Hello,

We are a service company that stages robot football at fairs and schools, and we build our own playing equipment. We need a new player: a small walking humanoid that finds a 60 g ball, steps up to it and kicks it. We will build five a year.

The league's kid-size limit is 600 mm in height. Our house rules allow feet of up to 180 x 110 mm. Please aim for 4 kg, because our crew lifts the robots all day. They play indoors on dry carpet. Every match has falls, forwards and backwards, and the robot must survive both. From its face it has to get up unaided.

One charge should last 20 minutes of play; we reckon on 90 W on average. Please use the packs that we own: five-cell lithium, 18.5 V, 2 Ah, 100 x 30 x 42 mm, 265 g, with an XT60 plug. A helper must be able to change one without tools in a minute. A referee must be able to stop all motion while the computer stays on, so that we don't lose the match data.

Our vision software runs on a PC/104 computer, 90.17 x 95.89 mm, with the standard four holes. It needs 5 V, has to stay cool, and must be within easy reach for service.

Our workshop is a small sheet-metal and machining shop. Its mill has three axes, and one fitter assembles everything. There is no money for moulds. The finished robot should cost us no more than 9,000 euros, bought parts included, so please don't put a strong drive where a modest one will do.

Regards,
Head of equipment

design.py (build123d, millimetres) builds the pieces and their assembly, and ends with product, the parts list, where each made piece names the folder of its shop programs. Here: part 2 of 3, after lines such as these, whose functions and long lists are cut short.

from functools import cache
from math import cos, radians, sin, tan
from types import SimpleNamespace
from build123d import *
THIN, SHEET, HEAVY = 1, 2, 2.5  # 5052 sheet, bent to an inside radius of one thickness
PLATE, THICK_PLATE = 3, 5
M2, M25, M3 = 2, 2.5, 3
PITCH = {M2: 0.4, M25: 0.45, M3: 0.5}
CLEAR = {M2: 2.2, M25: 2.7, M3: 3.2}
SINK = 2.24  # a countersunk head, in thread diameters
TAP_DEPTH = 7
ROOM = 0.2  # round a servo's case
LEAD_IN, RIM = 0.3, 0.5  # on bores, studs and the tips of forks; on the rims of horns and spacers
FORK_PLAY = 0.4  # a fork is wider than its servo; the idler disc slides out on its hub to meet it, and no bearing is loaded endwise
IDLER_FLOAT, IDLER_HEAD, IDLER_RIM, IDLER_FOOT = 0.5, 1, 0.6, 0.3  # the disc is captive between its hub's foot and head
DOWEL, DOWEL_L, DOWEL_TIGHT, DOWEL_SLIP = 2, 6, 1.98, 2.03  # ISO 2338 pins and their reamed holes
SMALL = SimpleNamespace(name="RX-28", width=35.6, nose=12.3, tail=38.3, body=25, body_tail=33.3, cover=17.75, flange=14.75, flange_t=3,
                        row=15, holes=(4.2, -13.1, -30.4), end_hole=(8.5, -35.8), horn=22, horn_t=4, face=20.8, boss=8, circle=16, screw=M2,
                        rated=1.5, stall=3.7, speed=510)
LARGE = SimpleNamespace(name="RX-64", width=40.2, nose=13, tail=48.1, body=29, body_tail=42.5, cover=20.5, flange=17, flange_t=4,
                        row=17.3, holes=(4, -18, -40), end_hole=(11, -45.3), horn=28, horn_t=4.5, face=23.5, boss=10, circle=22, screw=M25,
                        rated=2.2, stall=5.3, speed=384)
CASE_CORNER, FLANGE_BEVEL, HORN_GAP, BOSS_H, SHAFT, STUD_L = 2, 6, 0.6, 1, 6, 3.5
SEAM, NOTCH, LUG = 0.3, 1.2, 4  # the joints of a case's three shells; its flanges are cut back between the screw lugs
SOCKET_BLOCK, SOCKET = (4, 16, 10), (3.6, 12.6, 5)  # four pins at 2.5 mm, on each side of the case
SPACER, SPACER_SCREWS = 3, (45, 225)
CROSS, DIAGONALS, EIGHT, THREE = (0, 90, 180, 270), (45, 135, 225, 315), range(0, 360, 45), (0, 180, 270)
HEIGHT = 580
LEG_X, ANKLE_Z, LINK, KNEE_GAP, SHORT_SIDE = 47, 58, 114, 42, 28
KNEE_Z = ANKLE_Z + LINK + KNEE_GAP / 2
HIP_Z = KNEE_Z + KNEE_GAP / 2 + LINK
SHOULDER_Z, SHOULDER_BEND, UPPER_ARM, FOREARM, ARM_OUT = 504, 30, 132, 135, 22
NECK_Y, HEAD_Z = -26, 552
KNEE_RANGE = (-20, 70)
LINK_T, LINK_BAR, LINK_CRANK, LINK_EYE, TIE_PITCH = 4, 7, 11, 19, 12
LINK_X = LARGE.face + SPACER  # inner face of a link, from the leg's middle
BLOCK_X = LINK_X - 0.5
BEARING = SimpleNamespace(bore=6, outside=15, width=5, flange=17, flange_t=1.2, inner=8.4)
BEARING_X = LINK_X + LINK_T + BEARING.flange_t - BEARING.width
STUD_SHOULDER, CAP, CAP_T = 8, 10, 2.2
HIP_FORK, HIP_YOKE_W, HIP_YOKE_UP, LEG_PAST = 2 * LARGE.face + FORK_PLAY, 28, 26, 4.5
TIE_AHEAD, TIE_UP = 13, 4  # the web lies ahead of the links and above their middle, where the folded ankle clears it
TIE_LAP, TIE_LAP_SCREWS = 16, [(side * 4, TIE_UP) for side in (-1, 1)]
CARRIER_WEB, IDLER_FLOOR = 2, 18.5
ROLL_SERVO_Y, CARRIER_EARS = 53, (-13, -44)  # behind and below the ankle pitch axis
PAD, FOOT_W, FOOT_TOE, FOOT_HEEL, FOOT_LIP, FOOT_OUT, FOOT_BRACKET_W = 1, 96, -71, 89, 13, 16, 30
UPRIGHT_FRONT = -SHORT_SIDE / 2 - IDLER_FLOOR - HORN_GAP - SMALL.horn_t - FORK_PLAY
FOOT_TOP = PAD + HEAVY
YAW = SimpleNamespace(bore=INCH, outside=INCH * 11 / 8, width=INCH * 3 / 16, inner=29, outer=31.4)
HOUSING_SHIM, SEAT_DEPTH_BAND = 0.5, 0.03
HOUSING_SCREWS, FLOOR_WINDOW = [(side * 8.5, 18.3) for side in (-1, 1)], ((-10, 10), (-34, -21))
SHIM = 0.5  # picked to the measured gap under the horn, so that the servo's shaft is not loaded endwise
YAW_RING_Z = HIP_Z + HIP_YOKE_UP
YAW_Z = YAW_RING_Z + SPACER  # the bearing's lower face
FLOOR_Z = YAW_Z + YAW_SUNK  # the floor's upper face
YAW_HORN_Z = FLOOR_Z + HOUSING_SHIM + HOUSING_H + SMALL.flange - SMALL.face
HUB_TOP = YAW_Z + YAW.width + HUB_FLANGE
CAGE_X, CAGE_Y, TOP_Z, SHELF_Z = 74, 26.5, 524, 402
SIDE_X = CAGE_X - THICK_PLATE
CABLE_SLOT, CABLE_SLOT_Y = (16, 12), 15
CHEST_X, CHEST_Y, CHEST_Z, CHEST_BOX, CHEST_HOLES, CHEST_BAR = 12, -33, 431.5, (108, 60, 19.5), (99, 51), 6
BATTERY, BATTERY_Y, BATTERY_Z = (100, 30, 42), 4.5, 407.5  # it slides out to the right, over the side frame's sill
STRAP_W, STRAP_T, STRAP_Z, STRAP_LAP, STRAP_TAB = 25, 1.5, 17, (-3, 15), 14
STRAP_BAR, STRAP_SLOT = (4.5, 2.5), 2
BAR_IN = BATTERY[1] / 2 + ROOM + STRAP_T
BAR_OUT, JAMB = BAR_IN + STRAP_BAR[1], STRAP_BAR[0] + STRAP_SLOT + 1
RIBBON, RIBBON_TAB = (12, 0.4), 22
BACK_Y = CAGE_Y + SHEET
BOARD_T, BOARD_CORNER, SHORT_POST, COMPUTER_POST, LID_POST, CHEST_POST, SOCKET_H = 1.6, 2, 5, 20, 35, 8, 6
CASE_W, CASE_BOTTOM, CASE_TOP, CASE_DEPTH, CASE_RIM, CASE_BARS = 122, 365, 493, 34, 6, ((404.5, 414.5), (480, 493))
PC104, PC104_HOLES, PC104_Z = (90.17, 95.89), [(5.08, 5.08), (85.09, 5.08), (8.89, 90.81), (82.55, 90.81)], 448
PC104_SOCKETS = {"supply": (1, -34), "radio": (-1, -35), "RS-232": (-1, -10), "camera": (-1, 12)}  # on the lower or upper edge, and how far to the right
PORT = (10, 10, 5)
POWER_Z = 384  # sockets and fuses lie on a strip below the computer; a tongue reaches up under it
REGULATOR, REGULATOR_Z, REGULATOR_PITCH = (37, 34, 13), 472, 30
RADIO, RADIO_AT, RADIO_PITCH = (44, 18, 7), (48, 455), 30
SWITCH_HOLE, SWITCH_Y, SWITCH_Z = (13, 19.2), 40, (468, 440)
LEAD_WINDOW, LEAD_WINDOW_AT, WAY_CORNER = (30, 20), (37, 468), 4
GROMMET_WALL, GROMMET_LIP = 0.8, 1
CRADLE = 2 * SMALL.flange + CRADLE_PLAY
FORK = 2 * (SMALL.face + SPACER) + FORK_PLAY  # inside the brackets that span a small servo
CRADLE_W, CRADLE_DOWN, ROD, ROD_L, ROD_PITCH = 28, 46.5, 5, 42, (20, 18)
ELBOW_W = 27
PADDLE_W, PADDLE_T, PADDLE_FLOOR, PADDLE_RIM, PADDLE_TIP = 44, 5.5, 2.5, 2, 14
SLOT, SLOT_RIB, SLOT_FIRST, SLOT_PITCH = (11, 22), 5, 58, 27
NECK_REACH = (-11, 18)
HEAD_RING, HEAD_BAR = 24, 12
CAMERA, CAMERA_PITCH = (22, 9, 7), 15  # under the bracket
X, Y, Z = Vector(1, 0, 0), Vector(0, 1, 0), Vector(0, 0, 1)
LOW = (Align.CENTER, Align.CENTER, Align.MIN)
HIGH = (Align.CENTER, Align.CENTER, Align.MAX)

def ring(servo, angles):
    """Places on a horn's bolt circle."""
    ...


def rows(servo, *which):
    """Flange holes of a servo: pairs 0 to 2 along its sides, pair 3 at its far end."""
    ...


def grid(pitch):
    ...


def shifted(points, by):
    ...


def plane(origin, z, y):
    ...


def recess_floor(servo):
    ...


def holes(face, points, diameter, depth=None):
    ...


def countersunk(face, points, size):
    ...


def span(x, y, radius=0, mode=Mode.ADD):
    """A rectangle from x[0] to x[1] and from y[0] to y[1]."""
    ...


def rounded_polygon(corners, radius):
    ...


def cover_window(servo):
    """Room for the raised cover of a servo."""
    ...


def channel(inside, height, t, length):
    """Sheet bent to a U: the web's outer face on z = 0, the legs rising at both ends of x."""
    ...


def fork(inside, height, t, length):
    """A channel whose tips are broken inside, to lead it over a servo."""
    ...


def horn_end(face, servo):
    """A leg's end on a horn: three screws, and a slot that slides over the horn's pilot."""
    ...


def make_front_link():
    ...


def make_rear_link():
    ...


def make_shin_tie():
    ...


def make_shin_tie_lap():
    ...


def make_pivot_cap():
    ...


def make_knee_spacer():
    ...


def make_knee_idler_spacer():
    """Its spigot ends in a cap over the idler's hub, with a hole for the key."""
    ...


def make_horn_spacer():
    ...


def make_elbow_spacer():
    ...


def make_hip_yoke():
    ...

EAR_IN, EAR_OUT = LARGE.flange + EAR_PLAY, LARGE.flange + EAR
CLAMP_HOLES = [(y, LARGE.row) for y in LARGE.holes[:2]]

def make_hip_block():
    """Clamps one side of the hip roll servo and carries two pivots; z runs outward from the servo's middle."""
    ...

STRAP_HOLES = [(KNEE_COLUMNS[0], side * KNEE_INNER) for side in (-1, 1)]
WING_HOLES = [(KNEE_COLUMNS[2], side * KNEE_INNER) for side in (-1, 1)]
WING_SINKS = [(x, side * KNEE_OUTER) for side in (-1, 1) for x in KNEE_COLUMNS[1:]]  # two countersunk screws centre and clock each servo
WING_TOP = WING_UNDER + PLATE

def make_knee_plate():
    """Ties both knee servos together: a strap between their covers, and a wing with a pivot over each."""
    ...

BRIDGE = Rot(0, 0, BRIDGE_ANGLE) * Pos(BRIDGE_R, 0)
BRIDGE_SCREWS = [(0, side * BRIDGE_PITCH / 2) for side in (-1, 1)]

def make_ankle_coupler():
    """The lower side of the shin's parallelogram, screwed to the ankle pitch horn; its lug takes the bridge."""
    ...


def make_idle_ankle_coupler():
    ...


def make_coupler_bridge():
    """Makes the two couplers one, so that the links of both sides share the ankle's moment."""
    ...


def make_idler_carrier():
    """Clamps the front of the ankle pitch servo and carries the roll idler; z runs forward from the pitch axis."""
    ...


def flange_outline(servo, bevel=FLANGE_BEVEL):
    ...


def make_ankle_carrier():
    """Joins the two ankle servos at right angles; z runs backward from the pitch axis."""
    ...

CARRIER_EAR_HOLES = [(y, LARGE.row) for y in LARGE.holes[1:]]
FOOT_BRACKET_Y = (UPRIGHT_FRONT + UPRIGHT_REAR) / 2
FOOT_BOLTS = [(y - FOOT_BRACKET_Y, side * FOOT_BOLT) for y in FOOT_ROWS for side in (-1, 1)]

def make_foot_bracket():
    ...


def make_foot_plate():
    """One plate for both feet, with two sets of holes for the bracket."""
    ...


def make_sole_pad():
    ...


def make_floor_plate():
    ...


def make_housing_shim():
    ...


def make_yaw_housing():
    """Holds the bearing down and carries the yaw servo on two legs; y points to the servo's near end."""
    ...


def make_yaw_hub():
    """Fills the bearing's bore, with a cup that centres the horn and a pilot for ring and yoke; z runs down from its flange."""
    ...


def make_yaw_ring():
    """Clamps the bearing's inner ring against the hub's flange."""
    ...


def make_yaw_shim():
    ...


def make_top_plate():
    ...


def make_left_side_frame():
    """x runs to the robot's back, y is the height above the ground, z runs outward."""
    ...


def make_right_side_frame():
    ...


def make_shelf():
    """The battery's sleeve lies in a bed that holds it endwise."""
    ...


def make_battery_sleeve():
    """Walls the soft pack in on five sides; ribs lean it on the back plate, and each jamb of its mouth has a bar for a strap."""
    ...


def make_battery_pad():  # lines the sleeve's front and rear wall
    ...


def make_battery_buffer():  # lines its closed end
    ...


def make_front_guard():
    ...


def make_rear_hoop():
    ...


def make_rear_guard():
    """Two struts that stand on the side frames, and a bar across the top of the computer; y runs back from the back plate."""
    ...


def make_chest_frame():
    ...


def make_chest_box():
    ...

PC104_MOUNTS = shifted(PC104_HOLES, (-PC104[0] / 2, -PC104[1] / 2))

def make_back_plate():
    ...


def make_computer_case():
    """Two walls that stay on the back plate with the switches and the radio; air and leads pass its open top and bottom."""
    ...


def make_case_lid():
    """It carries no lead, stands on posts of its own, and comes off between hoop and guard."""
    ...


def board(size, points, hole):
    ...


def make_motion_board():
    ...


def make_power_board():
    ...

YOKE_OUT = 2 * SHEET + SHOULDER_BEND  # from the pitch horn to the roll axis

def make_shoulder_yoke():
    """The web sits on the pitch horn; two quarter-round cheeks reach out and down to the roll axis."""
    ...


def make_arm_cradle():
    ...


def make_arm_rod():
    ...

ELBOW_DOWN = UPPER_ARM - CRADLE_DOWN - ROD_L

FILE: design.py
def make_elbow_bracket():
    with BuildPart() as bracket:
        fork(FORK, ELBOW_DOWN + LEG_PAST, SHEET, ELBOW_W)
        for side in (-1, 1):
            horn_end(plane((side * FORK / 2, 0, ELBOW_DOWN), side * X, Z), SMALL)
        holes(Plane.XY, grid(ROD_PITCH), CLEAR[M25])
        holes(Plane.XY, [(0, 0)], SMALL.boss)
        holes(Plane.XY, ring(SMALL, CROSS), CLEAR[M2])
    return bracket.part


def make_paddle():
    """A slotted blade with a raised rim, forked round the elbow servo's cover."""
    half = PADDLE_W / 2
    inner, outer = SLOT_RIB / 2, SLOT_RIB / 2 + SLOT[0]
    with BuildPart() as paddle:
        with BuildSketch() as outline:
            span((-half, half), (-FOREARM, 1))
            fillet(outline.vertices().group_by(Axis.Y)[0], PADDLE_TIP)
            cover_window(SMALL)
        extrude(amount=PADDLE_T)
        with BuildSketch(Plane.XY.offset(PADDLE_FLOOR)):
            span((PADDLE_RIM - half, half - PADDLE_RIM), (PADDLE_RIM - FOREARM, PADDLE_W), PADDLE_TIP - PADDLE_RIM)
        extrude(amount=PADDLE_T, mode=Mode.SUBTRACT)
        with BuildSketch(mode=Mode.PRIVATE) as slot:
            span((inner, outer), (-SLOT[1] / 2, SLOT[1] / 2))
            fillet(slot.vertices().group_by(Axis.X)[-1], 7)
            fillet(slot.vertices().group_by(Axis.X)[0], 3)
            mirror(about=Plane.YZ)
        with BuildSketch():
            with Locations(*[(0, -SLOT_FIRST - k * SLOT_PITCH) for k in range(3)]):
                add(slot.sketch)
        extrude(amount=PADDLE_T, both=True, mode=Mode.SUBTRACT)
        holes(Plane.XY, rows(SMALL, 1, 2, 3), CLEAR[M25])
    return paddle.part


NECK_Z = TOP_Z + SMALL.face - SMALL.flange  # face of the yaw horn
NECK_HOLES = [(-y, HEAD_Z - SMALL.row - NECK_Z) for y in SMALL.holes[:2]]


def make_neck_bracket():
    with BuildPart() as bracket:
        fork(CRADLE, HEAD_Z - SMALL.body / 2 - ROOM - NECK_Z, SHEET, 2 * NECK_REACH[1])
        with BuildSketch():
            span((-FORK, FORK), NECK_REACH)
        extrude(amount=FORK, mode=Mode.INTERSECT)
        holes(Plane.YZ, NECK_HOLES, CLEAR[M25])
        holes(Plane.XY, [(0, 0)], SMALL.boss + ROOM)
        holes(Plane.XY, ring(SMALL, DIAGONALS), CLEAR[M2])
    return bracket.part


HEAD_UP = HEIGHT - HEAD_Z
CAMERA_HOLES = [(side * CAMERA_PITCH / 2, HEAD_BAR / 2) for side in (-1, 1)]


def make_camera_bracket():
    """A narrow bar over the pitch servo, whose legs end in rings; z runs down from the top of the head."""
    with BuildPart() as bracket:
        channel(FORK, HEAD_UP + HEAD_RING, SHEET, 2 * HEAD_RING)
        with BuildSketch(Plane.YZ):
            span((0, HEAD_BAR), (0, HEAD_UP))
            with Locations((0, HEAD_UP)):
                Circle(HEAD_RING / 2)
                Circle(SMALL.boss / 2 + 1, mode=Mode.SUBTRACT)
        extrude(amount=FORK, both=True, mode=Mode.INTERSECT)
        holes(Plane.YZ, shifted(ring(SMALL, (0, 90, 180)), (0, HEAD_UP)), CLEAR[M2])
        countersunk(plane((0, 0, 0), -Z, Y), CAMERA_HOLES, M2)
    return bracket.part


# ================================================================ bought parts
def socket_z(servo):
    return servo.flange_t - servo.flange + SOCKET_BLOCK[2] / 2


def servo_case(servo):
    with BuildPart() as case:
        with BuildSketch():
            span((-servo.body / 2, servo.body / 2), (-servo.body_tail, servo.nose), CASE_CORNER)
        extrude(amount=servo.cover, both=True)
        with BuildSketch(Plane.XY.offset(servo.flange - servo.flange_t), Plane.XY.offset(-servo.flange)):
            add(flange_outline(servo))
            for side in (-1, 1):
                for near, far in zip(servo.holes, servo.holes[1:]):
                    span((side * (servo.width / 2 - NOTCH), side * servo.width), (near - LUG, far + LUG), mode=Mode.SUBTRACT)
        extrude(amount=servo.flange_t)
        with BuildSketch(Plane.XY.offset(servo.flange - servo.flange_t - SEAM), Plane.XY.offset(servo.flange_t - servo.flange)):
            Rectangle(LINK, LINK)
            span((SEAM - servo.body / 2, servo.body / 2 - SEAM), (SEAM - servo.body_tail, servo.nose - SEAM), CASE_CORNER - SEAM, Mode.SUBTRACT)
        extrude(amount=SEAM, mode=Mode.SUBTRACT)
        edge = servo.body / 2 + SOCKET_BLOCK[0]
        with Locations((0, SOCKET_BLOCK[1] / 2 - servo.body_tail, socket_z(servo))):
            Box(2 * edge, *SOCKET_BLOCK[1:])
        with Locations(*[(side * (edge - SOCKET[0] / 2), SOCKET[1] / 2 - servo.body_tail, socket_z(servo)) for side in (-1, 1)]):
            Box(*SOCKET, mode=Mode.SUBTRACT)
        with Locations((0, 8 - servo.body_tail, servo.cover)):  # the label's recess
            Box(15, 6, 0.8, mode=Mode.SUBTRACT)
        for way, bore in ((Z, SHAFT + 0.1), (-Z, M3)):
            with Locations(plane(way * recess_floor(servo), way, Y)):
                Cylinder(servo.horn / 2 + LEAD_IN, servo.horn_t, align=LOW, mode=Mode.SUBTRACT)
                Hole(bore / 2, SHAFT)
        holes(Plane.XY, rows(servo, 0, 1, 2, 3), M25)
    return case.part


def horn_disc(servo):
    with Locations((0, 0, HORN_GAP)):
        Cylinder(servo.horn / 2, servo.horn_t - RIM, align=LOW)
        Cylinder(servo.boss / 2, servo.horn_t + BOSS_H - LEAD_IN, align=LOW)
    with Locations((0, 0, HORN_GAP + servo.horn_t)):
        Cone(servo.horn / 2, servo.horn / 2 - RIM, RIM, align=HIGH)
    with Locations((0, 0, HORN_GAP + servo.horn_t + BOSS_H)):
        Cone(servo.boss / 2, servo.boss / 2 - LEAD_IN, LEAD_IN, align=HIGH)
    holes(Plane.XY, ring(servo, EIGHT), servo.screw)


def hex_socket(z, flats, depth):
    with BuildSketch(Plane.XY.offset(z), mode=Mode.PRIVATE) as key:
        RegularPolygon(flats / 2, 6, major_radius=False)
    extrude(key.sketch, amount=-depth, mode=Mode.SUBTRACT)


def servo_horn(servo):
    with BuildPart() as horn:
        horn_disc(servo)
        with Locations((0, 0, HORN_GAP)):
            Cylinder(SHAFT / 2, SHAFT + HORN_GAP - 0.05, align=HIGH)
        hex_socket(HORN_GAP + servo.horn_t + BOSS_H, 2.5, 2)
    return horn.part


def idler_neck(servo):
    """Where the head of an idler's hub begins."""
    return HORN_GAP + servo.horn_t + BOSS_H - ROOM - IDLER_HEAD


def idler_hub(servo):
    neck, head = idler_neck(servo), servo.boss / 2 - IDLER_RIM
    with BuildPart() as hub:
        Cylinder(SHAFT / 2, neck, align=LOW)
        Cylinder(head, IDLER_FOOT, align=LOW)
        with Locations((0, 0, neck)):
            Cylinder(head, IDLER_HEAD, align=LOW)
        Cylinder(M3 / 2, STUD_L, align=HIGH)
        hex_socket(neck + IDLER_HEAD, 2.5, 2)
    return hub.part


def idler_disc(servo):
    with BuildPart() as disc:
        horn_disc(servo)
        Hole(SHAFT / 2 + 0.05)
        with Locations((0, 0, idler_neck(servo) - IDLER_FLOAT)):
            Cylinder(servo.boss / 2 - IDLER_RIM + 0.05, servo.horn_t, align=LOW, mode=Mode.SUBTRACT)
    return disc.part


def make_bearing_inner_ring():
    with BuildPart() as inner:
        Cylinder(BEARING.inner / 2, BEARING.width, align=LOW)
        Hole(BEARING.bore / 2)
    return inner.part


def make_bearing_outer_ring():
    with BuildPart() as outer:
        Cylinder(BEARING.outside / 2, BEARING.width, align=LOW)
        with Locations((0, 0, BEARING.width)):
            Cylinder(BEARING.flange / 2, BEARING.flange_t, align=HIGH)
        holes(Plane.XY, [(0, 0, 0), (0, 0, BEARING.width)], BEARING.outside - 1.4, LEAD_IN)  # the shields lie back
        Hole(BEARING.inner / 2 + 0.05)
    return outer.part


def race(bore, outside):
    with BuildPart() as steel:
        Cylinder(outside / 2, YAW.width, align=LOW)
        Hole(bore / 2)
        chamfer(steel.edges().filter_by(GeomType.CIRCLE), LEAD_IN)
    return steel.part


def make_dowel():
    with BuildPart() as pin:
        Cylinder(DOWEL / 2, DOWEL_L, align=LOW)
        chamfer(pin.edges().filter_by(GeomType.CIRCLE), ROOM)
    return pin.part


HEADS = {("ISO4762", M2): (3.8, 2, 1.5), ("ISO7380", M25): (4.7, 1.4, 1.5), ("ISO7380", M3): (5.7, 1.65, 2),
         ("ISO10642", M2): (SINK * M2, 1.24, 1.3), ("ISO10642", M25): (SINK * M25, 1.55, 1.5), ("ISO10642", M3): (SINK * M3, 1.86, 2)}  # diameter, height, key


def screw(standard, size, length):
    head, high, key = HEADS[standard, size]
    with BuildPart() as bolt:
        Cylinder(size / 2, length, align=HIGH)
        if standard == "ISO10642":
            Cone(size / 2, head / 2, high, align=HIGH)
            hex_socket(0, key, 0.6 * high)
        else:
            Cylinder(head / 2, high, align=LOW)
            fillet(bolt.edges().sort_by(Axis.Z)[-1], 0.8 * high if standard == "ISO7380" else ROOM)
            hex_socket(high, key, 0.6 * high)
    return bolt.part


def hexagon(flats, height):
    with BuildSketch(mode=Mode.PRIVATE) as section:
        RegularPolygon(flats / 2, 6, major_radius=False)
    extrude(section.sketch, amount=height)


def make_nut():
    with BuildPart() as nut:
        hexagon(5, 2)
        Hole(M25 / 2)
    return nut.part


def make_lock_nut():
    with BuildPart() as nut:
        hexagon(5.5, 2.4)
        Cylinder(2.6, 4, align=LOW)
        Hole(M3 / 2)
    return nut.part


def make_short_standoff():
    with BuildPart() as post:
        hexagon(5, SHORT_POST)
        Cylinder(M3 / 2, 6, align=HIGH)
        holes(Plane.XY.offset(SHORT_POST), [(0, 0)], M3, SHORT_POST - 0.8)
    return post.part


def standoff(length):
    with BuildPart() as post:
        hexagon(5, length)
        Hole(M3 / 2)
    return post.part


def make_chest_standoff():
    with BuildPart() as post:
        Cylinder(2.25, CHEST_POST, align=LOW)
        Hole(M25 / 2)
    return post.part


def make_computer():
    with BuildPart() as computer:
        add(board(PC104, PC104_MOUNTS, CLEAR[M3]))
        with Locations((0, 0, BOARD_T)):
            Box(50, 44, 3, align=LOW)  # heat sink and its fins
            with GridLocations(0, 6, 1, 8):
                Box(50, 2, 11, align=LOW)
            with Locations((0, -39)):  # PC/104 bus
                Box(60, 10, 11, align=LOW)
            with Locations(*[(edge * (PC104[0] - PORT[0]) / 2, y) for edge, y in PC104_SOCKETS.values()]):
                Box(*PORT, align=LOW)
    return computer.part


def unit(size, pitch):
    """A closed module that two screws hold from behind."""
    with BuildPart() as module:
        Box(*size, align=LOW)
        fillet(module.edges().filter_by(Axis.Z), 2)
        holes(Plane.XY, [(side * pitch / 2, 0) for side in (-1, 1)], M25, 6)
    return module.part


def make_camera():
    with BuildPart() as camera:
        Box(*CAMERA, align=LOW)
        with Locations(plane((0, -CAMERA[1] / 2, CAMERA[2] / 2), -Y, Z)):
            Cylinder(3, 2, align=LOW)
            with Locations((0, 0, 2)):
                Hole(2, 0.5)
        holes(Plane.XY, [(x, 0) for x, _ in CAMERA_HOLES], M2, 5)
    return camera.part


def make_battery():
    with BuildPart() as pack:
        Box(*BATTERY, align=LOW)
        fillet(pack.edges(), 2)
    return pack.part


def battery_strap(side, run):
    """An eye round a bar of the sleeve, and the run of tape that leaves it."""
    end = -BATTERY[0] / 2
    with BuildPart() as strap:
        with BuildSketch(Plane.XY.offset(STRAP_Z)):
            span((end - STRAP_T, end + STRAP_BAR[0] + STRAP_T), (side * (BAR_IN - STRAP_T), side * (BAR_OUT + STRAP_T)), STRAP_T)
            add(rounded_polygon([(end - x, y) for x, y in run], 0))
            span((end, end + STRAP_BAR[0]), (side * BAR_IN, side * BAR_OUT), mode=Mode.SUBTRACT)
        extrude(amount=STRAP_W / 2, both=True)
    return strap.part


def make_battery_strap():
    """From the front bar over the short strap; its end stands off as a tab."""
    t, (lap, tip) = STRAP_T, STRAP_LAP
    return battery_strap(-1, [(0, -BAR_IN), (0, lap - 3 * t), (t, lap), (t, tip), (t + STRAP_TAB, tip), (t + STRAP_TAB, tip - t),
                              (2 * t, tip - t), (2 * t, lap), (t, lap - 3 * t), (t, -BAR_IN)])


def make_short_battery_strap():
    """From the rear bar; open, it lies in the corner between sleeve and post."""
    return battery_strap(1, [(0, BAR_IN), (0, STRAP_LAP[0]), (STRAP_T, STRAP_LAP[0]), (STRAP_T, BAR_IN)])


def make_pull_ribbon():
    with BuildPart() as ribbon:
        with BuildSketch():
            span((-BATTERY[0] / 2 - RIBBON_TAB, 0), (-RIBBON[0] / 2, RIBBON[0] / 2))
        extrude(amount=RIBBON[1])
    return ribbon.part


def grommet(opening, sheet):
    """Lines an opening in a sheet whose middle lies on z = 0."""
    with BuildPart() as liner:
        with BuildSketch():
            RectangleRounded(*opening, WAY_CORNER)
        extrude(amount=sheet / 2, both=True)
        with BuildSketch(Plane.XY.offset(sheet / 2), Plane.XY.offset(-sheet / 2 - GROMMET_WALL)):
            RectangleRounded(*(size + 2 * GROMMET_LIP for size in opening), WAY_CORNER + GROMMET_LIP)
        extrude(amount=GROMMET_WALL)
        with BuildSketch():
            RectangleRounded(*(size - 2 * GROMMET_WALL for size in opening), WAY_CORNER - GROMMET_WALL)
        extrude(amount=sheet + GROMMET_WALL, both=True, mode=Mode.SUBTRACT)
    return liner.part


def make_switch():
    with BuildPart() as switch:
        Box(15, 21, 2, align=LOW)
        Box(10, 16, 4.5, align=LOW)
        Box(SWITCH_HOLE[0] - ROOM, SWITCH_HOLE[1] - ROOM, 11, align=HIGH)
        with Locations((0, 0, -THIN)):  # the snap arms behind the wall
            Box(6, SWITCH_HOLE[1] + 0.8, 2, align=HIGH)
        with Locations((0, -3.5), (0, 3.5)):
            Box(4.8, 0.8, 17, align=HIGH)
    return switch.part


# ================================================================ list of pieces
FRAME, LIGHT, DARK, OLIVE, PALE = (f"{colour} anodised" for colour in ("#a4a4b8", "#c4c6c8", "#8c8e94", "#6e6a44", "#d0d0bc"))
CASE_GREY = "#a0a0b6 plastic"
BAR, STRONG, BENT = "aluminium 6061-T6", "aluminium 7075-T6", "aluminium 5052-H32"


def thread(size, start, end, male=False):
    return {"male": male, "d": size, "pitch": PITCH[size], "from": list(start), "to": list(end)}


def made(maker, material, finish):
    return maker, {"folder": maker.__name__.removeprefix("make_"), "material": material, "finish": finish}


def bought(maker, name, finish, material, grams, threads=(), **more):
    return maker, {"bought": name, "finish": finish, "material": material, "grams": grams, "threads": list(threads), **more}


def servo_pieces(s, case_grams, horn_grams):
    floor = recess_floor(s)
    flange_threads = [thread(M25, (x, y, way * s.flange), (x, y, way * (s.flange - s.flange_t))) for x, y in rows(s, 0, 1, 2, 3) for way in (-1, 1)]
    disc_threads = [thread(s.screw, (x, y, HORN_GAP + s.horn_t), (x, y, HORN_GAP)) for x, y in ring(s, EIGHT)]
    servo = f"Dynamixel {s.name} bus servo actuator, 18.5 V, {s.stall} N m, with gearbox, driver and potentiometer"
    idler = f"ball bearing idler set for {s.name}"
    return {f"{s.name} servo": bought(lambda: servo_case(s), servo, CASE_GREY, "PA6-GF30", case_grams, [*flange_threads, thread(M3, (0, 0, -floor), (0, 0, SHAFT - floor))]),
            f"{s.name} horn": bought(lambda: servo_horn(s), servo, FRAME, BAR, horn_grams, disc_threads),
            f"{s.name} idler hub": bought(lambda: idler_hub(s), idler, "steel", "stainless steel 304", 1.3, [thread(M3, (0, 0, 0), (0, 0, -STUD_L), True)]),
            f"{s.name} idler disc": bought(lambda: idler_disc(s), idler, FRAME, BAR, horn_grams, disc_threads)}


def fastener(standard, size, length):
    return lambda: screw(standard, size, length), {"bought": f"{standard} M{size:g}x{length}", "finish": "zinc steel"}


def standoff_piece(length):
    threads = [thread(M3, (0, 0, 0), (0, 0, TAP_DEPTH)), thread(M3, (0, 0, length), (0, 0, length - TAP_DEPTH))]
    return bought(lambda: standoff(length), f"aluminium hex standoff M3 x {length}, female", LIGHT, BAR, round(0.045 * length, 1), threads)


def grommet_piece(opening, sheet):
    length = round(2 * sum(opening) - 2 * WAY_CORNER)
    return bought(lambda: grommet(opening, sheet), f"rubber edge grommet strip for {sheet} mm sheet, cut to {length} mm", "#606068 rubber", "rubber", round(length / 150, 1))


def unit_threads(pitch):
    return [thread(M25, (side * pitch / 2, 0, 0), (side * pitch / 2, 0, 6)) for side in (-1, 1)]


CAP_6, CAP_8, CAP_12 = (f"Cap screw M2x{n} with thread lock" for n in (6, 8, 12))
BUTTON_6, BUTTON_8, BUTTON_10, BUTTON_14 = (f"Button screw M2.5x{n} with thread lock" for n in (6, 8, 10, 14))
SUNK_6, SUNK_8, SUNK_10 = (f"Countersunk screw M2.5x{n} with thread lock" for n in (6, 8, 10))
SPACER_6, SPACER_10 = (f"Countersunk screw M2x{n} with thread lock" for n in (6, 10))
PIVOT_SCREW, POST_SCREW = "Pivot screw M3x8 with thread lock", "Button screw M3x8 with thread lock"
BOARD_SCREW, CHEST_SCREW = "Board screw M3x5 with nylon patch", "Board screw M2.5x5 with nylon patch"
CAMERA_SCREW = "Camera screw M2x6 with nylon patch"
PIVOT_BEARING = "flanged ball bearing F696ZZ, 6 x 15 x 5"
YAW_BEARING = "four-point thin-section ball bearing KAA10XL0, 25.4 x 34.925 x 4.763"

PIECES = {
    "Floor plate": made(make_floor_plate, BAR, FRAME),
    "Top plate": made(make_top_plate, BAR, FRAME),
    "Left side frame": made(make_left_side_frame, BAR, FRAME),
    "Right side frame": made(make_right_side_frame, BAR, FRAME),
    "Shelf": made(make_shelf, BAR, FRAME),
    "Battery sleeve": made(make_battery_sleeve, "PA12", CASE_GREY),
    "Battery pad": made(make_battery_pad, "foam", "#606060 rubber"),
    "Battery buffer": made(make_battery_buffer, "foam", "#606060 rubber"),
    "Back plate": made(make_back_plate, BENT, FRAME),
    "Front guard": made(make_front_guard, STRONG, FRAME),
    "Rear hoop": made(make_rear_hoop, STRONG, FRAME),
    "Rear guard": made(make_rear_guard, STRONG, FRAME),
    "Chest frame": made(make_chest_frame, BAR, FRAME),
    "Chest box": made(make_chest_box, BENT, FRAME),
    "Computer case": made(make_computer_case, BENT, FRAME),
    "Case lid": made(make_case_lid, BENT, FRAME),
    "Motion board": made(make_motion_board, "FR4", "green plastic"),
    "Power board": made(make_power_board, "FR4", "green plastic"),
    "Neck bracket": made(make_neck_bracket, BENT, FRAME),
    "Camera bracket": made(make_camera_bracket, BENT, FRAME),
    "Shoulder yoke": made(make_shoulder_yoke, BENT, FRAME),
    "Arm cradle": made(make_arm_cradle, BENT, FRAME),
    "Arm rod": made(make_arm_rod, BAR, DARK),
    "Elbow bracket": made(make_elbow_bracket, BENT, FRAME),
    "Paddle": made(make_paddle, BAR, FRAME),
    "Horn spacer": made(make_horn_spacer, BAR, FRAME),
    "Elbow spacer": made(make_elbow_spacer, BAR, FRAME),
    "Yaw housing": made(make_yaw_housing, BAR, FRAME),
    "Housing shim": made(make_housing_shim, BENT, "aluminium"),
    "Yaw hub": made(make_yaw_hub, BAR, FRAME),
    "Yaw ring": made(make_yaw_ring, BAR, FRAME),
    "Yaw shim": made(make_yaw_shim, BENT, "aluminium"),
    "Hip yoke": made(make_hip_yoke, BENT, DARK),
    "Hip block": made(make_hip_block, BAR, LIGHT),
    "Front link": made(make_front_link, STRONG, LIGHT),
    "Rear link": made(make_rear_link, STRONG, LIGHT),
    "Pivot cap": made(make_pivot_cap, BAR, PALE),
    "Knee plate": made(make_knee_plate, BAR, LIGHT),
    "Knee horn spacer": made(make_knee_spacer, BAR, OLIVE),
    "Knee idler spacer": made(make_knee_idler_spacer, BAR, PALE),
    "Shin tie": made(make_shin_tie, BENT, DARK),
    "Shin tie lap": made(make_shin_tie_lap, BENT, DARK),
    "Ankle coupler": made(make_ankle_coupler, BAR, LIGHT),
    "Idle ankle coupler": made(make_idle_ankle_coupler, BAR, LIGHT),
    "Coupler bridge": made(make_coupler_bridge, BAR, DARK),
    "Idler carrier": made(make_idler_carrier, BAR, DARK),
    "Ankle carrier": made(make_ankle_carrier, BAR, DARK),
    "Foot bracket": made(make_foot_bracket, BENT, DARK),
    "Foot plate": made(make_foot_plate, BENT, DARK),
    "Sole pad": made(make_sole_pad, "rubber", "#606060 rubber"),
    **servo_pieces(SMALL, 68, 4),
    **servo_pieces(LARGE, 118, 7),
    "Bearing inner ring": bought(make_bearing_inner_ring, PIVOT_BEARING, "steel", "bearing steel 100Cr6", 1.2),
    "Bearing outer ring": bought(make_bearing_outer_ring, PIVOT_BEARING, "steel", "bearing steel 100Cr6", 3.1),
    "Yaw bearing inner ring": bought(lambda: race(YAW.bore, YAW.inner), YAW_BEARING, "steel", "bearing steel 100Cr6", 5.5),
    "Yaw bearing outer ring": bought(lambda: race(YAW.outer, YAW.outside), YAW_BEARING, "steel", "bearing steel 100Cr6", 6.5),
    "Computer": bought(make_computer, "PC/104 computer MSM800SEL with heat sink, 5 V 8 W", "green plastic", "FR4", 130),
    "Camera": bought(make_camera, "USB 2.0 camera module, 55 degrees, 5 V 1 W", CASE_GREY, "ABS", 5, [thread(M2, (x, 0, 0), (x, 0, 5)) for x, _ in CAMERA_HOLES]),
    "Radio": bought(lambda: unit(RADIO, RADIO_PITCH), "USB wireless LAN module, 5 V 1 W", CASE_GREY, "ABS", 10, unit_threads(RADIO_PITCH)),
    "Servo rail regulator": bought(lambda: unit(REGULATOR, REGULATOR_PITCH), "synchronous step-down regulator module on a base plate, 15 to 21 V in, 18.5 V 20 A out, 100 % duty, current limited", FRAME, BAR, 50, unit_threads(REGULATOR_PITCH)),
    "Battery": bought(make_battery, "lithium polymer battery 5S 18.5 V 2 Ah, with XT60 lead and a protection board that reads its thermistor", "#9090a4 plastic", "PVC", 265),
    "Battery strap": bought(make_battery_strap, "hook-and-loop strap, 25 mm, loop side, with pull tab", "#606068 plastic", "fabric", 1.2, flexible=True),
    "Short battery strap": bought(make_short_battery_strap, "hook-and-loop strap, 25 mm, hook side", "#606068 plastic", "fabric", 0.7, flexible=True),
    "Pull ribbon": bought(make_pull_ribbon, "self-adhesive polyester ribbon, 12 mm", "#606068 plastic", "fabric", 0.3, flexible=True),
    "Lead grommet": grommet_piece(LEAD_WINDOW, SHEET),
    "Floor grommet": grommet_piece(CABLE_SLOT, PLATE),
    "Main switch": bought(make_switch, "snap-in rocker switch 20 A 24 V", "black plastic", "PA6", 5),

    "Servo stop switch": bought(make_switch, "snap-in rocker switch 20 A 24 V, red", "red plastic", "PA6", 5),
    "Short standoff": bought(make_short_standoff, "hex standoff M3 x 5, male and female", "brass", "brass C360", 0.8,
                             [thread(M3, (0, 0, 0), (0, 0, -6), True), thread(M3, (0, 0, SHORT_POST), (0, 0, 0.8))]),
    "Computer standoff": standoff_piece(COMPUTER_POST),
    "Lid standoff": standoff_piece(LID_POST),
    "Chest standoff": bought(make_chest_standoff, "round standoff M2.5 x 8, female", "brass", "brass C360", 0.8, [thread(M25, (0, 0, 0), (0, 0, CHEST_POST))]),
    CAP_6: fastener("ISO4762", M2, 6),
    CAP_8: fastener("ISO4762", M2, 8),
    CAP_12: fastener("ISO4762", M2, 12),
    BUTTON_6: fastener("ISO7380", M25, 6),
    BUTTON_8: fastener("ISO7380", M25, 8),
    BUTTON_10: fastener("ISO7380", M25, 10),
    BUTTON_14: fastener("ISO7380", M25, 14),
    SUNK_6: fastener("ISO10642", M25, 6),
    SUNK_8: fastener("ISO10642", M25, 8),
    SUNK_10: fastener("ISO10642", M25, 10),
    SPACER_6: fastener("ISO10642", M2, 6),
    SPACER_10: fastener("ISO10642", M2, 10),
    PIVOT_SCREW: fastener("ISO10642", M3, 8),
    POST_SCREW: fastener("ISO7380", M3, 8),
    BOARD_SCREW: fastener("ISO7380", M3, 5),
    CHEST_SCREW: fastener("ISO7380", M25, 5),
    CAMERA_SCREW: fastener("ISO10642", M2, 6),
    "Dowel": (make_dowel, {"bought": f"ISO2338 {DOWEL}x{DOWEL_L}"}),
    "Nut": (make_nut, {"bought": "ISO4032 M2.5"}),
    "Lock nut": (make_lock_nut, {"bought": "ISO10511 M3"}),
}

# ================================================================ placing, in the order of assembly
places, bodies, joins, joints, loops, drives, groups, servos = {}, {"torso": []}, [], [], [], [], [], {}
WORLD = Location()


def at(parent, origin, z=Z, y=Y):
    return parent * Location(plane(origin, z, y))


def point(place, p=(0, 0, 0)):
    return [round(v, 3) for v in (place * Pos(*p)).position]


def way(place, v=Z):
    return [round(c, 6) for c in (place * Pos(*v)).position - place.position]


def copy(piece, place, body):
    places.setdefault(piece, []).append(place)
    name = f"{piece}-{len(places[piece])}"
    bodies.setdefault(body, []).append(name)
    return name


def step(names, direction=None, travel=20):
    names = [names] if isinstance(names, str) else names
    return {"put": names, "from": list(direction), "travel": travel} if direction else {"put": names}


def group(name, steps):
    groups.append({"group": name, "steps": steps})
    return "@" + name


def fasten(piece, face, points, body, travel=14):
    """Screws, nuts or standoffs on a face, put in from its side."""
    return step([copy(piece, face * Pos(*p), body) for p in points], way(face), travel)


def out(place, side, distance):
    """A face of a servo: on its horn's side (1) or its idler's (-1)."""
    return at(place, (0, 0, side * distance), side * Z)


def hinge(name, on, moves, place, axis, limits=None):
    joints.append({"name": name, "type": "hinge", "on": on, "moves": moves, "at": point(place), "axis": list(axis), **({"range": list(limits)} if limits else {})})


def servo(name, size, place, case_body, horn_body, horn_place=None):
    """A servo with its horn; it drives the joint of that name."""
    pair = [copy(f"{size.name} servo", place, case_body), copy(f"{size.name} horn", out(horn_place or place, 1, recess_floor(size)), horn_body)]
    drives.append({"joint": name, "by": pair, "rated": size.rated, "peak": size.stall, "speed": size.speed, "brake": False})
    servos[name] = size, place, case_body
    return pair


def idler(size, seat, hub_body, disc_body, play):
    return step([copy(f"{size.name} idler hub", seat, hub_body), copy(f"{size.name} idler disc", seat * Pos(0, 0, play), disc_body)], way(seat))


def rear_idler(size, place, hub_body, disc_body, play=0):
    return idler(size, out(place, -1, recess_floor(size)), hub_body, disc_body, play)


def horn_face(place, side, size=SMALL):
    """The face of a horn (1), or of the idler (-1) that has slid out to its fork."""
    return out(place, side, size.face + (FORK_PLAY if side < 0 else 0))


def spaced(piece, screws, face, thickness, body):
    return [fasten(piece, face, [(0, 0)], body), fasten(screws, face * Pos(0, 0, thickness), ring(SMALL, SPACER_SCREWS), body)]


def dowels(host, face, points):
    """Pressed half their length into a face."""
    pins = fasten("Dowel", face * Pos(0, 0, -DOWEL_L / 2), points, "torso")
    joins.extend([pin, host, "press"] for pin in pins["put"])
    return pins


def link(name, piece, place, body, pivots):
    """A link with its bearings pressed in, and the steps that cap them on their studs."""
    bar = copy(piece, place, body)
    steps, caps = [step(bar)], []
    for seat, stud_body in pivots:
        rings = [copy("Bearing inner ring", seat, stud_body), copy("Bearing outer ring", seat, body)]
        joins.append([rings[1], bar, "press"])
        steps.append(step(rings, way(seat), 8))
        caps += [fasten("Pivot cap", seat, [(0, 0, BEARING.width)], stud_body), fasten(PIVOT_SCREW, seat, [(0, 0, BEARING.width + CAP_T)], stud_body)]
    return group(name, steps), caps


def leg(hand, s):
    """Both legs are built alike, with the pitch horns to the robot's left; s is 1 for the left leg."""
    yoke, hip, knee, coupler, ankle, foot = (f"{hand} {b}" for b in ("hip yoke", "hip", "knee", "ankle couplers", "ankle", "foot"))
    side_name = {1: "driven", -1: "idle"}
    front = {(part, k): f"{hand} {part} {side_name[k]} front link" for part in ("thigh", "shin") for k in side_name}
    rear = {(part, k): f"{hand} thigh {side_name[k]} rear link" if part == "thigh" else f"{hand} shin rear links" for part, k in front}
    base, near, far = Pos(s * LEG_X, FORK_PLAY / 2, 0), -SHORT_SIDE / 2, SHORT_SIDE / 2
    knee_z = {"thigh": KNEE_Z + KNEE_GAP / 2, "shin": KNEE_Z - KNEE_GAP / 2}
    end_z = {"thigh": HIP_Z, "shin": ANKLE_Z}

    # hip block
    roll = at(base, (0, 0, HIP_Z), Y, Z)
    steps = [step(servo(f"{hand} hip roll", LARGE, roll, hip, yoke)), rear_idler(LARGE, roll, hip, yoke, FORK_PLAY)]
    steps += [step(copy("Hip block", at(base, (0, 0, HIP_Z), k * X, Z), hip), k * X) for k in side_name]
    steps += [fasten(BUTTON_6, out(roll, k, EAR_OUT), rows(LARGE, 0, 1), hip) for k in side_name]
    hip_group = group(hip, steps)

    # ankle block with its couplers
    pitch = at(base, (0, near, ANKLE_Z), X, Z)
    sway = at(base, (0, near + ROLL_SERVO_Y, ANKLE_Z), Y, Z)
    steps = [step(servo(f"{hand} ankle roll", LARGE, sway, ankle, foot)),
             step(copy("Ankle carrier", at(base, (0, near, ANKLE_Z), Y, Z), ankle), -Y),
             fasten(BUTTON_10, out(sway, -1, WING_TOP), rows(LARGE, 0, 3), ankle, 30),
             step(servo(f"{hand} ankle pitch", LARGE, pitch, ankle, coupler), -Y),
             rear_idler(LARGE, pitch, ankle, coupler),
             step(copy("Idler carrier", at(base, (0, near, ANKLE_Z), -Y, Z), ankle), -Y),
             idler(SMALL, at(base, (0, near - IDLER_FLOOR, ANKLE_Z), -Y, Z), ankle, foot, FORK_PLAY)]
    for k in side_name:
        steps += [fasten(BUTTON_6, out(pitch, k, LARGE.width / 2), [(k * x, y) for y, x in CARRIER_EAR_HOLES], ankle),
                  fasten(BUTTON_6, out(pitch, k, EAR_OUT), [(-k * x, y) for y, x in CLAMP_HOLES], ankle)]
        place = at(base, (0, near, ANKLE_Z), k * X, k * Z)
        steps += [step(copy("Ankle coupler" if k > 0 else "Idle ankle coupler", place, coupler), k * X),
                  fasten(SUNK_6, place * Pos(0, 0, BLOCK_X), ring(LARGE, DIAGONALS), coupler)]
    bridge = pitch * BRIDGE
    steps += [step(copy("Coupler bridge", at(bridge, (0, 0, 0), X, Y), coupler), Z, 25), *[fasten(SUNK_8, out(bridge, k, BLOCK_X), BRIDGE_SCREWS, coupler) for k in side_name]]
    ankle_group = group(ankle, steps)

    # foot
    sole = base * Pos(s * FOOT_OUT, 0, 0)
    bracket = at(base, (0, FOOT_BRACKET_Y, FOOT_TOP), Z, -X)
    plate, pad = copy("Foot plate", sole * Pos(0, 0, PAD), foot), copy("Sole pad", sole, foot)
    joins.append([pad, plate, "glue"])
    foot_group = group(foot, [step(plate), step(copy("Foot bracket", bracket, foot), Z), fasten(SUNK_8, at(bracket, (0, 0, -HEAVY), -Z, -Y), FOOT_BOLTS, foot),
                              fasten("Nut", bracket * Pos(0, 0, HEAVY), FOOT_BOLTS, foot), step(pad, -Z)])

    # knee block
    drive = {part: at(base, (0, near, z), X, -Y) for part, z in knee_z.items()}
    pair = {part: servo(f"{hand} {joint} knee", LARGE, drive[part], knee, front[part, 1]) for part, joint in (("thigh", "upper"), ("shin", "lower"))}
    steps = []
    for k in (-1, 1):
        place = at(base, (0, 0, KNEE_Z), k * X, k * Z)
        plate = copy("Knee plate", place, knee)
        steps += [step(plate), step(pair["thigh"], X), step(pair["shin"], X)] if k < 0 else [step(plate, X)]
        steps += [fasten(SUNK_10, place * Pos(0, 0, WING_TOP), WING_SINKS, knee),
                  fasten(BUTTON_6, place * Pos(0, 0, LARGE.flange + PLATE), STRAP_HOLES, knee), fasten(BUTTON_10, place * Pos(0, 0, WING_TOP), WING_HOLES, knee)]
    steps += [rear_idler(LARGE, drive[part], knee, front[part, -1]) for part in drive]

    # links: first the idle side, into which hip and ankle are set, then the driven side
    for k in (-1, 1):
        caps = []
        for part, up in (("thigh", Z), ("shin", -Z)):
            end_body = hip if part == "thigh" else coupler
            middle = k * (LINK_X + LINK_T / 2)
            seat = {(y, z): at(base, (k * BEARING_X, y, z), k * X, Z) for y in (near, far) for z in (knee_z[part], end_z[part])}
            ahead, ahead_caps = link(front[part, k], "Front link", at(base, (middle, near, knee_z[part]), up.cross(Y), up), front[part, k], [(seat[near, end_z[part]], end_body)])
            behind, behind_caps = link(f"{hand} {part} {side_name[k]} rear link", "Rear link", at(base, (middle, far, knee_z[part]), Y.cross(up), up), rear[part, k],
                                       [(seat[far, knee_z[part]], knee), (seat[far, end_z[part]], end_body)])
            steps += [fasten("Knee horn spacer" if k > 0 else "Knee idler spacer", out(drive[part], k, LARGE.face), [(0, 0)], front[part, k]),
                      step(ahead, k * X), fasten(BUTTON_10, out(drive[part], k, LINK_X + LINK_T), ring(LARGE, CROSS), front[part, k]),
                      step(behind, k * X), *behind_caps[:2]]
            caps += ahead_caps + behind_caps[2:]
        steps += ([step(hip_group, X), step(ankle_group, X)] if k < 0 else []) + caps
    tie = at(base, (0, far + LINK_CRANK - TIE_AHEAD, ANKLE_Z + LINK / 2), Y, Z)
    lap = tie * Pos(0, 0, -SHEET)
    halves = [step(copy("Shin tie", tie, rear["shin", 1])), step(copy("Shin tie lap", lap, rear["shin", 1]), -Y),
              fasten(CAP_6, at(lap, (0, 0, 0), -Z), TIE_LAP_SCREWS, rear["shin", 1])]
    steps.append(step(group(f"{hand} shin tie", halves), Y, 25))
    steps += [fasten(CAP_6, at(tie, (k * (LINK_X + LINK_T), 0, TIE_AHEAD), k * X), [(0, -TIE_PITCH / 2), (0, TIE_PITCH / 2)], rear["shin", 1]) for k in side_name]
    steps += [step(foot_group, -Z, 70), fasten(BUTTON_6, out(sway, 1, LARGE.face + HEAVY), ring(LARGE, THREE), foot),
              fasten(CAP_6, at(base, (0, UPRIGHT_FRONT - HEAVY, ANKLE_Z), -Y, Z), ring(SMALL, THREE), foot)]

    # joints: the driven links make the tree, and each other link closes a loop
    def pin(y, z, k=1):
        return base * Pos(k * (LINK_X + LINK_T / 2), y, z)

    def close(a, b, place):
        loops.append({"between": [a, b], "at": point(place), "axis": list(X)})

    hinge(f"{hand} hip yaw", "torso", yoke, Pos(s * LEG_X, 0, YAW_Z), s * Z, (-45, 45))
    hinge(f"{hand} hip roll", yoke, hip, roll, -s * Y, (-15, 40))
    hinge(f"{front['thigh', 1]} pivot", hip, front["thigh", 1], pin(near, HIP_Z), -X)
    hinge(f"{hand} upper knee", front["thigh", 1], knee, pin(near, knee_z["thigh"]), X, KNEE_RANGE)
    hinge(f"{hand} lower knee", knee, front["shin", 1], pin(near, knee_z["shin"]), X, KNEE_RANGE)
    hinge(f"{coupler} pivot", front["shin", 1], coupler, pin(near, ANKLE_Z), -X)
    hinge(f"{hand} ankle pitch", coupler, ankle, pitch, X, (-40, 35))
    hinge(f"{hand} ankle roll", ankle, foot, sway, s * Y, (-30, 30))
    for body, y, k in ((front["thigh", -1], near, -1), (rear["thigh", 1], far, 1), (rear["thigh", -1], far, -1)):
        hinge(f"{body} pivot", hip, body, pin(y, HIP_Z, k), -X)
        close(body, knee, pin(y, knee_z["thigh"], k))
    hinge(f"{rear['shin', 1]} pivot", knee, rear["shin", 1], pin(far, knee_z["shin"]), X)
    close(rear["shin", 1], coupler, pin(far, ANKLE_Z))
    hinge(f"{front['shin', -1]} pivot", knee, front["shin", -1], pin(near, knee_z["shin"], -1), X)
    close(front["shin", -1], coupler, pin(near, ANKLE_Z, -1))

    # in and under the torso's floor; the hub centres the servo before its screws are drawn tight
    axis = Pos(s * LEG_X, 0, 0)
    seat, under = at(axis, (0, 0, FLOOR_Z), Z, s * X), at(axis, (0, 0, FLOOR_Z - PLATE), -Z, s * X)
    yaw, hanger = at(axis, (0, 0, YAW_HORN_Z + SMALL.face), -Z, s * X), at(axis, (0, 0, YAW_RING_Z), -Z, X)
    rings = [copy("Yaw bearing inner ring", axis * Pos(0, 0, YAW_Z), yoke), copy("Yaw bearing outer ring", axis * Pos(0, 0, YAW_Z), "torso")]
    on_floor = [step(rings, Z), step(copy("Housing shim", seat, "torso"), Z), step(copy("Yaw housing", seat * Pos(0, 0, HOUSING_SHIM), "torso"), Z),
                fasten(SUNK_8, under, HOUSING_SCREWS, "torso"),
                step(copy("Yaw hub", at(axis, (0, 0, HUB_TOP), -Z), yoke), Z), step(copy("Yaw shim", axis * Pos(0, 0, YAW_HORN_Z - SHIM), yoke), Z),
                step(servo(f"{hand} hip yaw", SMALL, yaw, "torso", yoke), Z), fasten(BUTTON_14, under, rows(SMALL, 1, 2), "torso", 18)]
    hung = [step(copy("Yaw ring", at(axis, (0, 0, YAW_Z), -Z), yoke), -Z), step(copy("Hip yoke", hanger, yoke), -Z),
            fasten(CAP_12, hanger * Pos(0, 0, HEAVY), ring(SMALL, DIAGONALS), yoke, 42), step(group(f"{hand} leg", steps), -Z, 40),
            *[fasten(BUTTON_6, horn_face(roll, k, LARGE) * Pos(0, 0, HEAVY), ring(LARGE, (0, 90, 180)), yoke) for k in side_name]]
    return on_floor, hung


def arm(hand, s):
    """The right arm is the left one turned half round."""
    yoke, upper, fore = (f"{hand} {b}" for b in ("shoulder", "upper arm", "forearm"))
    shoulder = Pos(0, 0, SHOULDER_Z) * Rot(0, 0, 90 - 90 * s)
    pitch = at(shoulder, (SIDE_X - SMALL.flange, 0, 0), X, Z)
    web = out(pitch, 1, SMALL.face)
    hanging = shoulder * Pos(SIDE_X - SMALL.flange + SMALL.face + YOKE_OUT, -FORK_PLAY / 2, -SHOULDER_BEND)
    limb, upright = hanging * Rot(0, -ARM_OUT, 0), at(hanging, (0, 0, 0), -Y, Z)
    roll, elbow = at(limb, (0, 0, 0), -Y, Z), at(limb, (SPACER - FORK_PLAY / 2, 0, -UPPER_ARM), -X, Z)
    up, down = way(limb), way(limb, -Z)

    frame = at(WORLD, (s * SIDE_X, 0, 0), s * X, Z)
    side = group(f"{hand} side", [step(copy(f"{hand.title()} side frame", frame, "torso")), step(servo(f"{hand} shoulder pitch", SMALL, pitch, "torso", yoke), -s * X),
                                  fasten(BUTTON_6, out(pitch, 1, SMALL.flange + PLATE), rows(SMALL, 0, 2), "torso")])

    blade = out(elbow, -1, SMALL.flange)
    forearm = group(fore, [step(servo(f"{hand} elbow", SMALL, elbow, fore, upper)), rear_idler(SMALL, elbow, fore, upper, FORK_PLAY), step(copy("Paddle", blade, fore), way(blade)),
                           fasten(BUTTON_6, blade * Pos(0, 0, PADDLE_FLOOR), rows(SMALL, 1, 2, 3), fore),
                           *spaced("Elbow spacer", SPACER_10, horn_face(elbow, 1), 2 * SPACER, upper)])
    cradle, bracket = at(limb, (0, 0, -CRADLE_DOWN), Z, -X), at(limb, (0, 0, -CRADLE_DOWN - ROD_L), -Z)
    steps = [step(copy("Arm cradle", cradle, upper)), step([copy("Arm rod", limb * Pos(*p, -CRADLE_DOWN - ROD_L), upper) for p in grid(ROD_PITCH)], down),
             fasten(BUTTON_8, cradle * Pos(0, 0, SHEET), grid(ROD_PITCH[::-1]), upper, 22),
             step(copy("Elbow bracket", bracket, upper), down), fasten(BUTTON_8, bracket * Pos(0, 0, SHEET), grid(ROD_PITCH), upper, 56),
             step(servo(f"{hand} shoulder roll", SMALL, roll, upper, yoke, upright), up), rear_idler(SMALL, upright, upper, yoke, FORK_PLAY),
             *[fasten(BUTTON_6, out(roll, k, CRADLE / 2 + SHEET), rows(SMALL, 3), upper) for k in (1, -1)],
             step(forearm, down, 25),
             fasten(CAP_12, out(elbow, 1, SMALL.face + 2 * SPACER + SHEET), ring(SMALL, (0, 90, 180)), upper),
             fasten(CAP_6, horn_face(elbow, -1) * Pos(0, 0, SHEET), ring(SMALL, (0, 90, 180)), upper)]
    for k in (1, -1):
        steps += spaced("Horn spacer", SPACER_6, horn_face(upright, k) * Rot(0, 0, 45), SPACER, yoke)
    hung = [step(copy("Shoulder yoke", web, yoke), s * X), fasten(CAP_6, web * Pos(0, 0, SHEET), ring(SMALL, DIAGONALS), yoke, 55),
            step(group(f"{hand} arm", steps), s * X, 45), *[fasten(CAP_8, horn_face(upright, k) * Pos(0, 0, SPACER + SHEET), ring(SMALL, DIAGONALS), yoke) for k in (1, -1)]]

    hinge(f"{hand} shoulder pitch", "torso", yoke, web, -X, (-150, 150))
    hinge(f"{hand} shoulder roll", yoke, upper, roll, -s * Y, (-ARM_OUT, 100 - ARM_OUT))
    hinge(f"{hand} elbow", upper, fore, elbow, way(limb, -s * X), (0, 130))
    tool = {"on": f"Paddle-{len(places['Paddle'])}", "at": point(blade, (0, PADDLE_RIM - FOREARM, PADDLE_FLOOR)), "payload_kg": 0}
    return side, hung, tool


def head():
    yaw = at(WORLD, (0, NECK_Y, TOP_Z - SMALL.flange), Z, -Y)
    pitch = at(WORLD, (0, NECK_Y, HEAD_Z), X, -Y)
    neck, crown = Pos(0, NECK_Y, NECK_Z), at(WORLD, (-FORK_PLAY / 2, NECK_Y, HEIGHT), -Z)
    top = group("top", [step(copy("Top plate", Pos(0, 0, TOP_Z), "torso")), step(servo("neck yaw", SMALL, yaw, "torso", "neck"), -Z),
                        fasten(BUTTON_6, out(yaw, 1, SMALL.flange + PLATE), rows(SMALL, 0, 2), "torso")])
    nod = group("neck servo", [step(servo("neck pitch", SMALL, pitch, "neck", "head")), rear_idler(SMALL, pitch, "neck", "head", FORK_PLAY),
                               *[each for k in (1, -1) for each in spaced("Horn spacer", SPACER_6, horn_face(pitch, k), SPACER, "head")]])
    eye = group("head", [step(copy("Camera bracket", crown, "head")), step(copy("Camera", crown * Pos(0, HEAD_BAR / 2, SHEET), "head"), -Z, 45),
                         fasten(CAMERA_SCREW, at(crown, (0, 0, 0), -Z), CAMERA_HOLES, "head")])
    steps = [step(copy("Neck bracket", neck, "neck"), Z), fasten(CAP_6, neck * Pos(0, 0, SHEET), ring(SMALL, DIAGONALS), "neck", 20), step(nod, Z)]
    steps += [fasten(BUTTON_6, at(neck, (k * (CRADLE / 2 + SHEET), 0, 0), k * X, Z), [(k * y, z) for y, z in NECK_HOLES], "neck") for k in (1, -1)]
    steps += [step(eye, Z, 35), *[fasten(CAP_8, at(WORLD, (k * (FORK / 2 + SHEET) - FORK_PLAY / 2, NECK_Y, HEAD_Z), k * X, Z), ring(SMALL, THREE), "head") for k in (1, -1)]]
    hinge("neck yaw", "torso", "neck", neck, Z, (-135, 135))
    hinge("neck pitch", "neck", "head", pitch, X, (-20, 80))
    return top, steps


BACK = at(WORLD, (0, BACK_Y, 0), Y, Z)
COMPUTER_PLACE, POWER_PLACE = BACK * Pos(0, PC104_Z, THIN + COMPUTER_POST) * Rot(0, 0, -90), BACK * Pos(0, POWER_Z, SHORT_POST)
CHEST = at(WORLD, (CHEST_X, CHEST_Y, CHEST_Z), Y, Z)
RADIO_PLACE = at(WORLD, (CASE_W / 2, *RADIO_AT), X, -Y)
BATTERY_PLACE = Pos(0, BATTERY_Y, BATTERY_Z)
MOTION_PLACE = CHEST * Pos(0, 0, THIN + CHEST_POST)
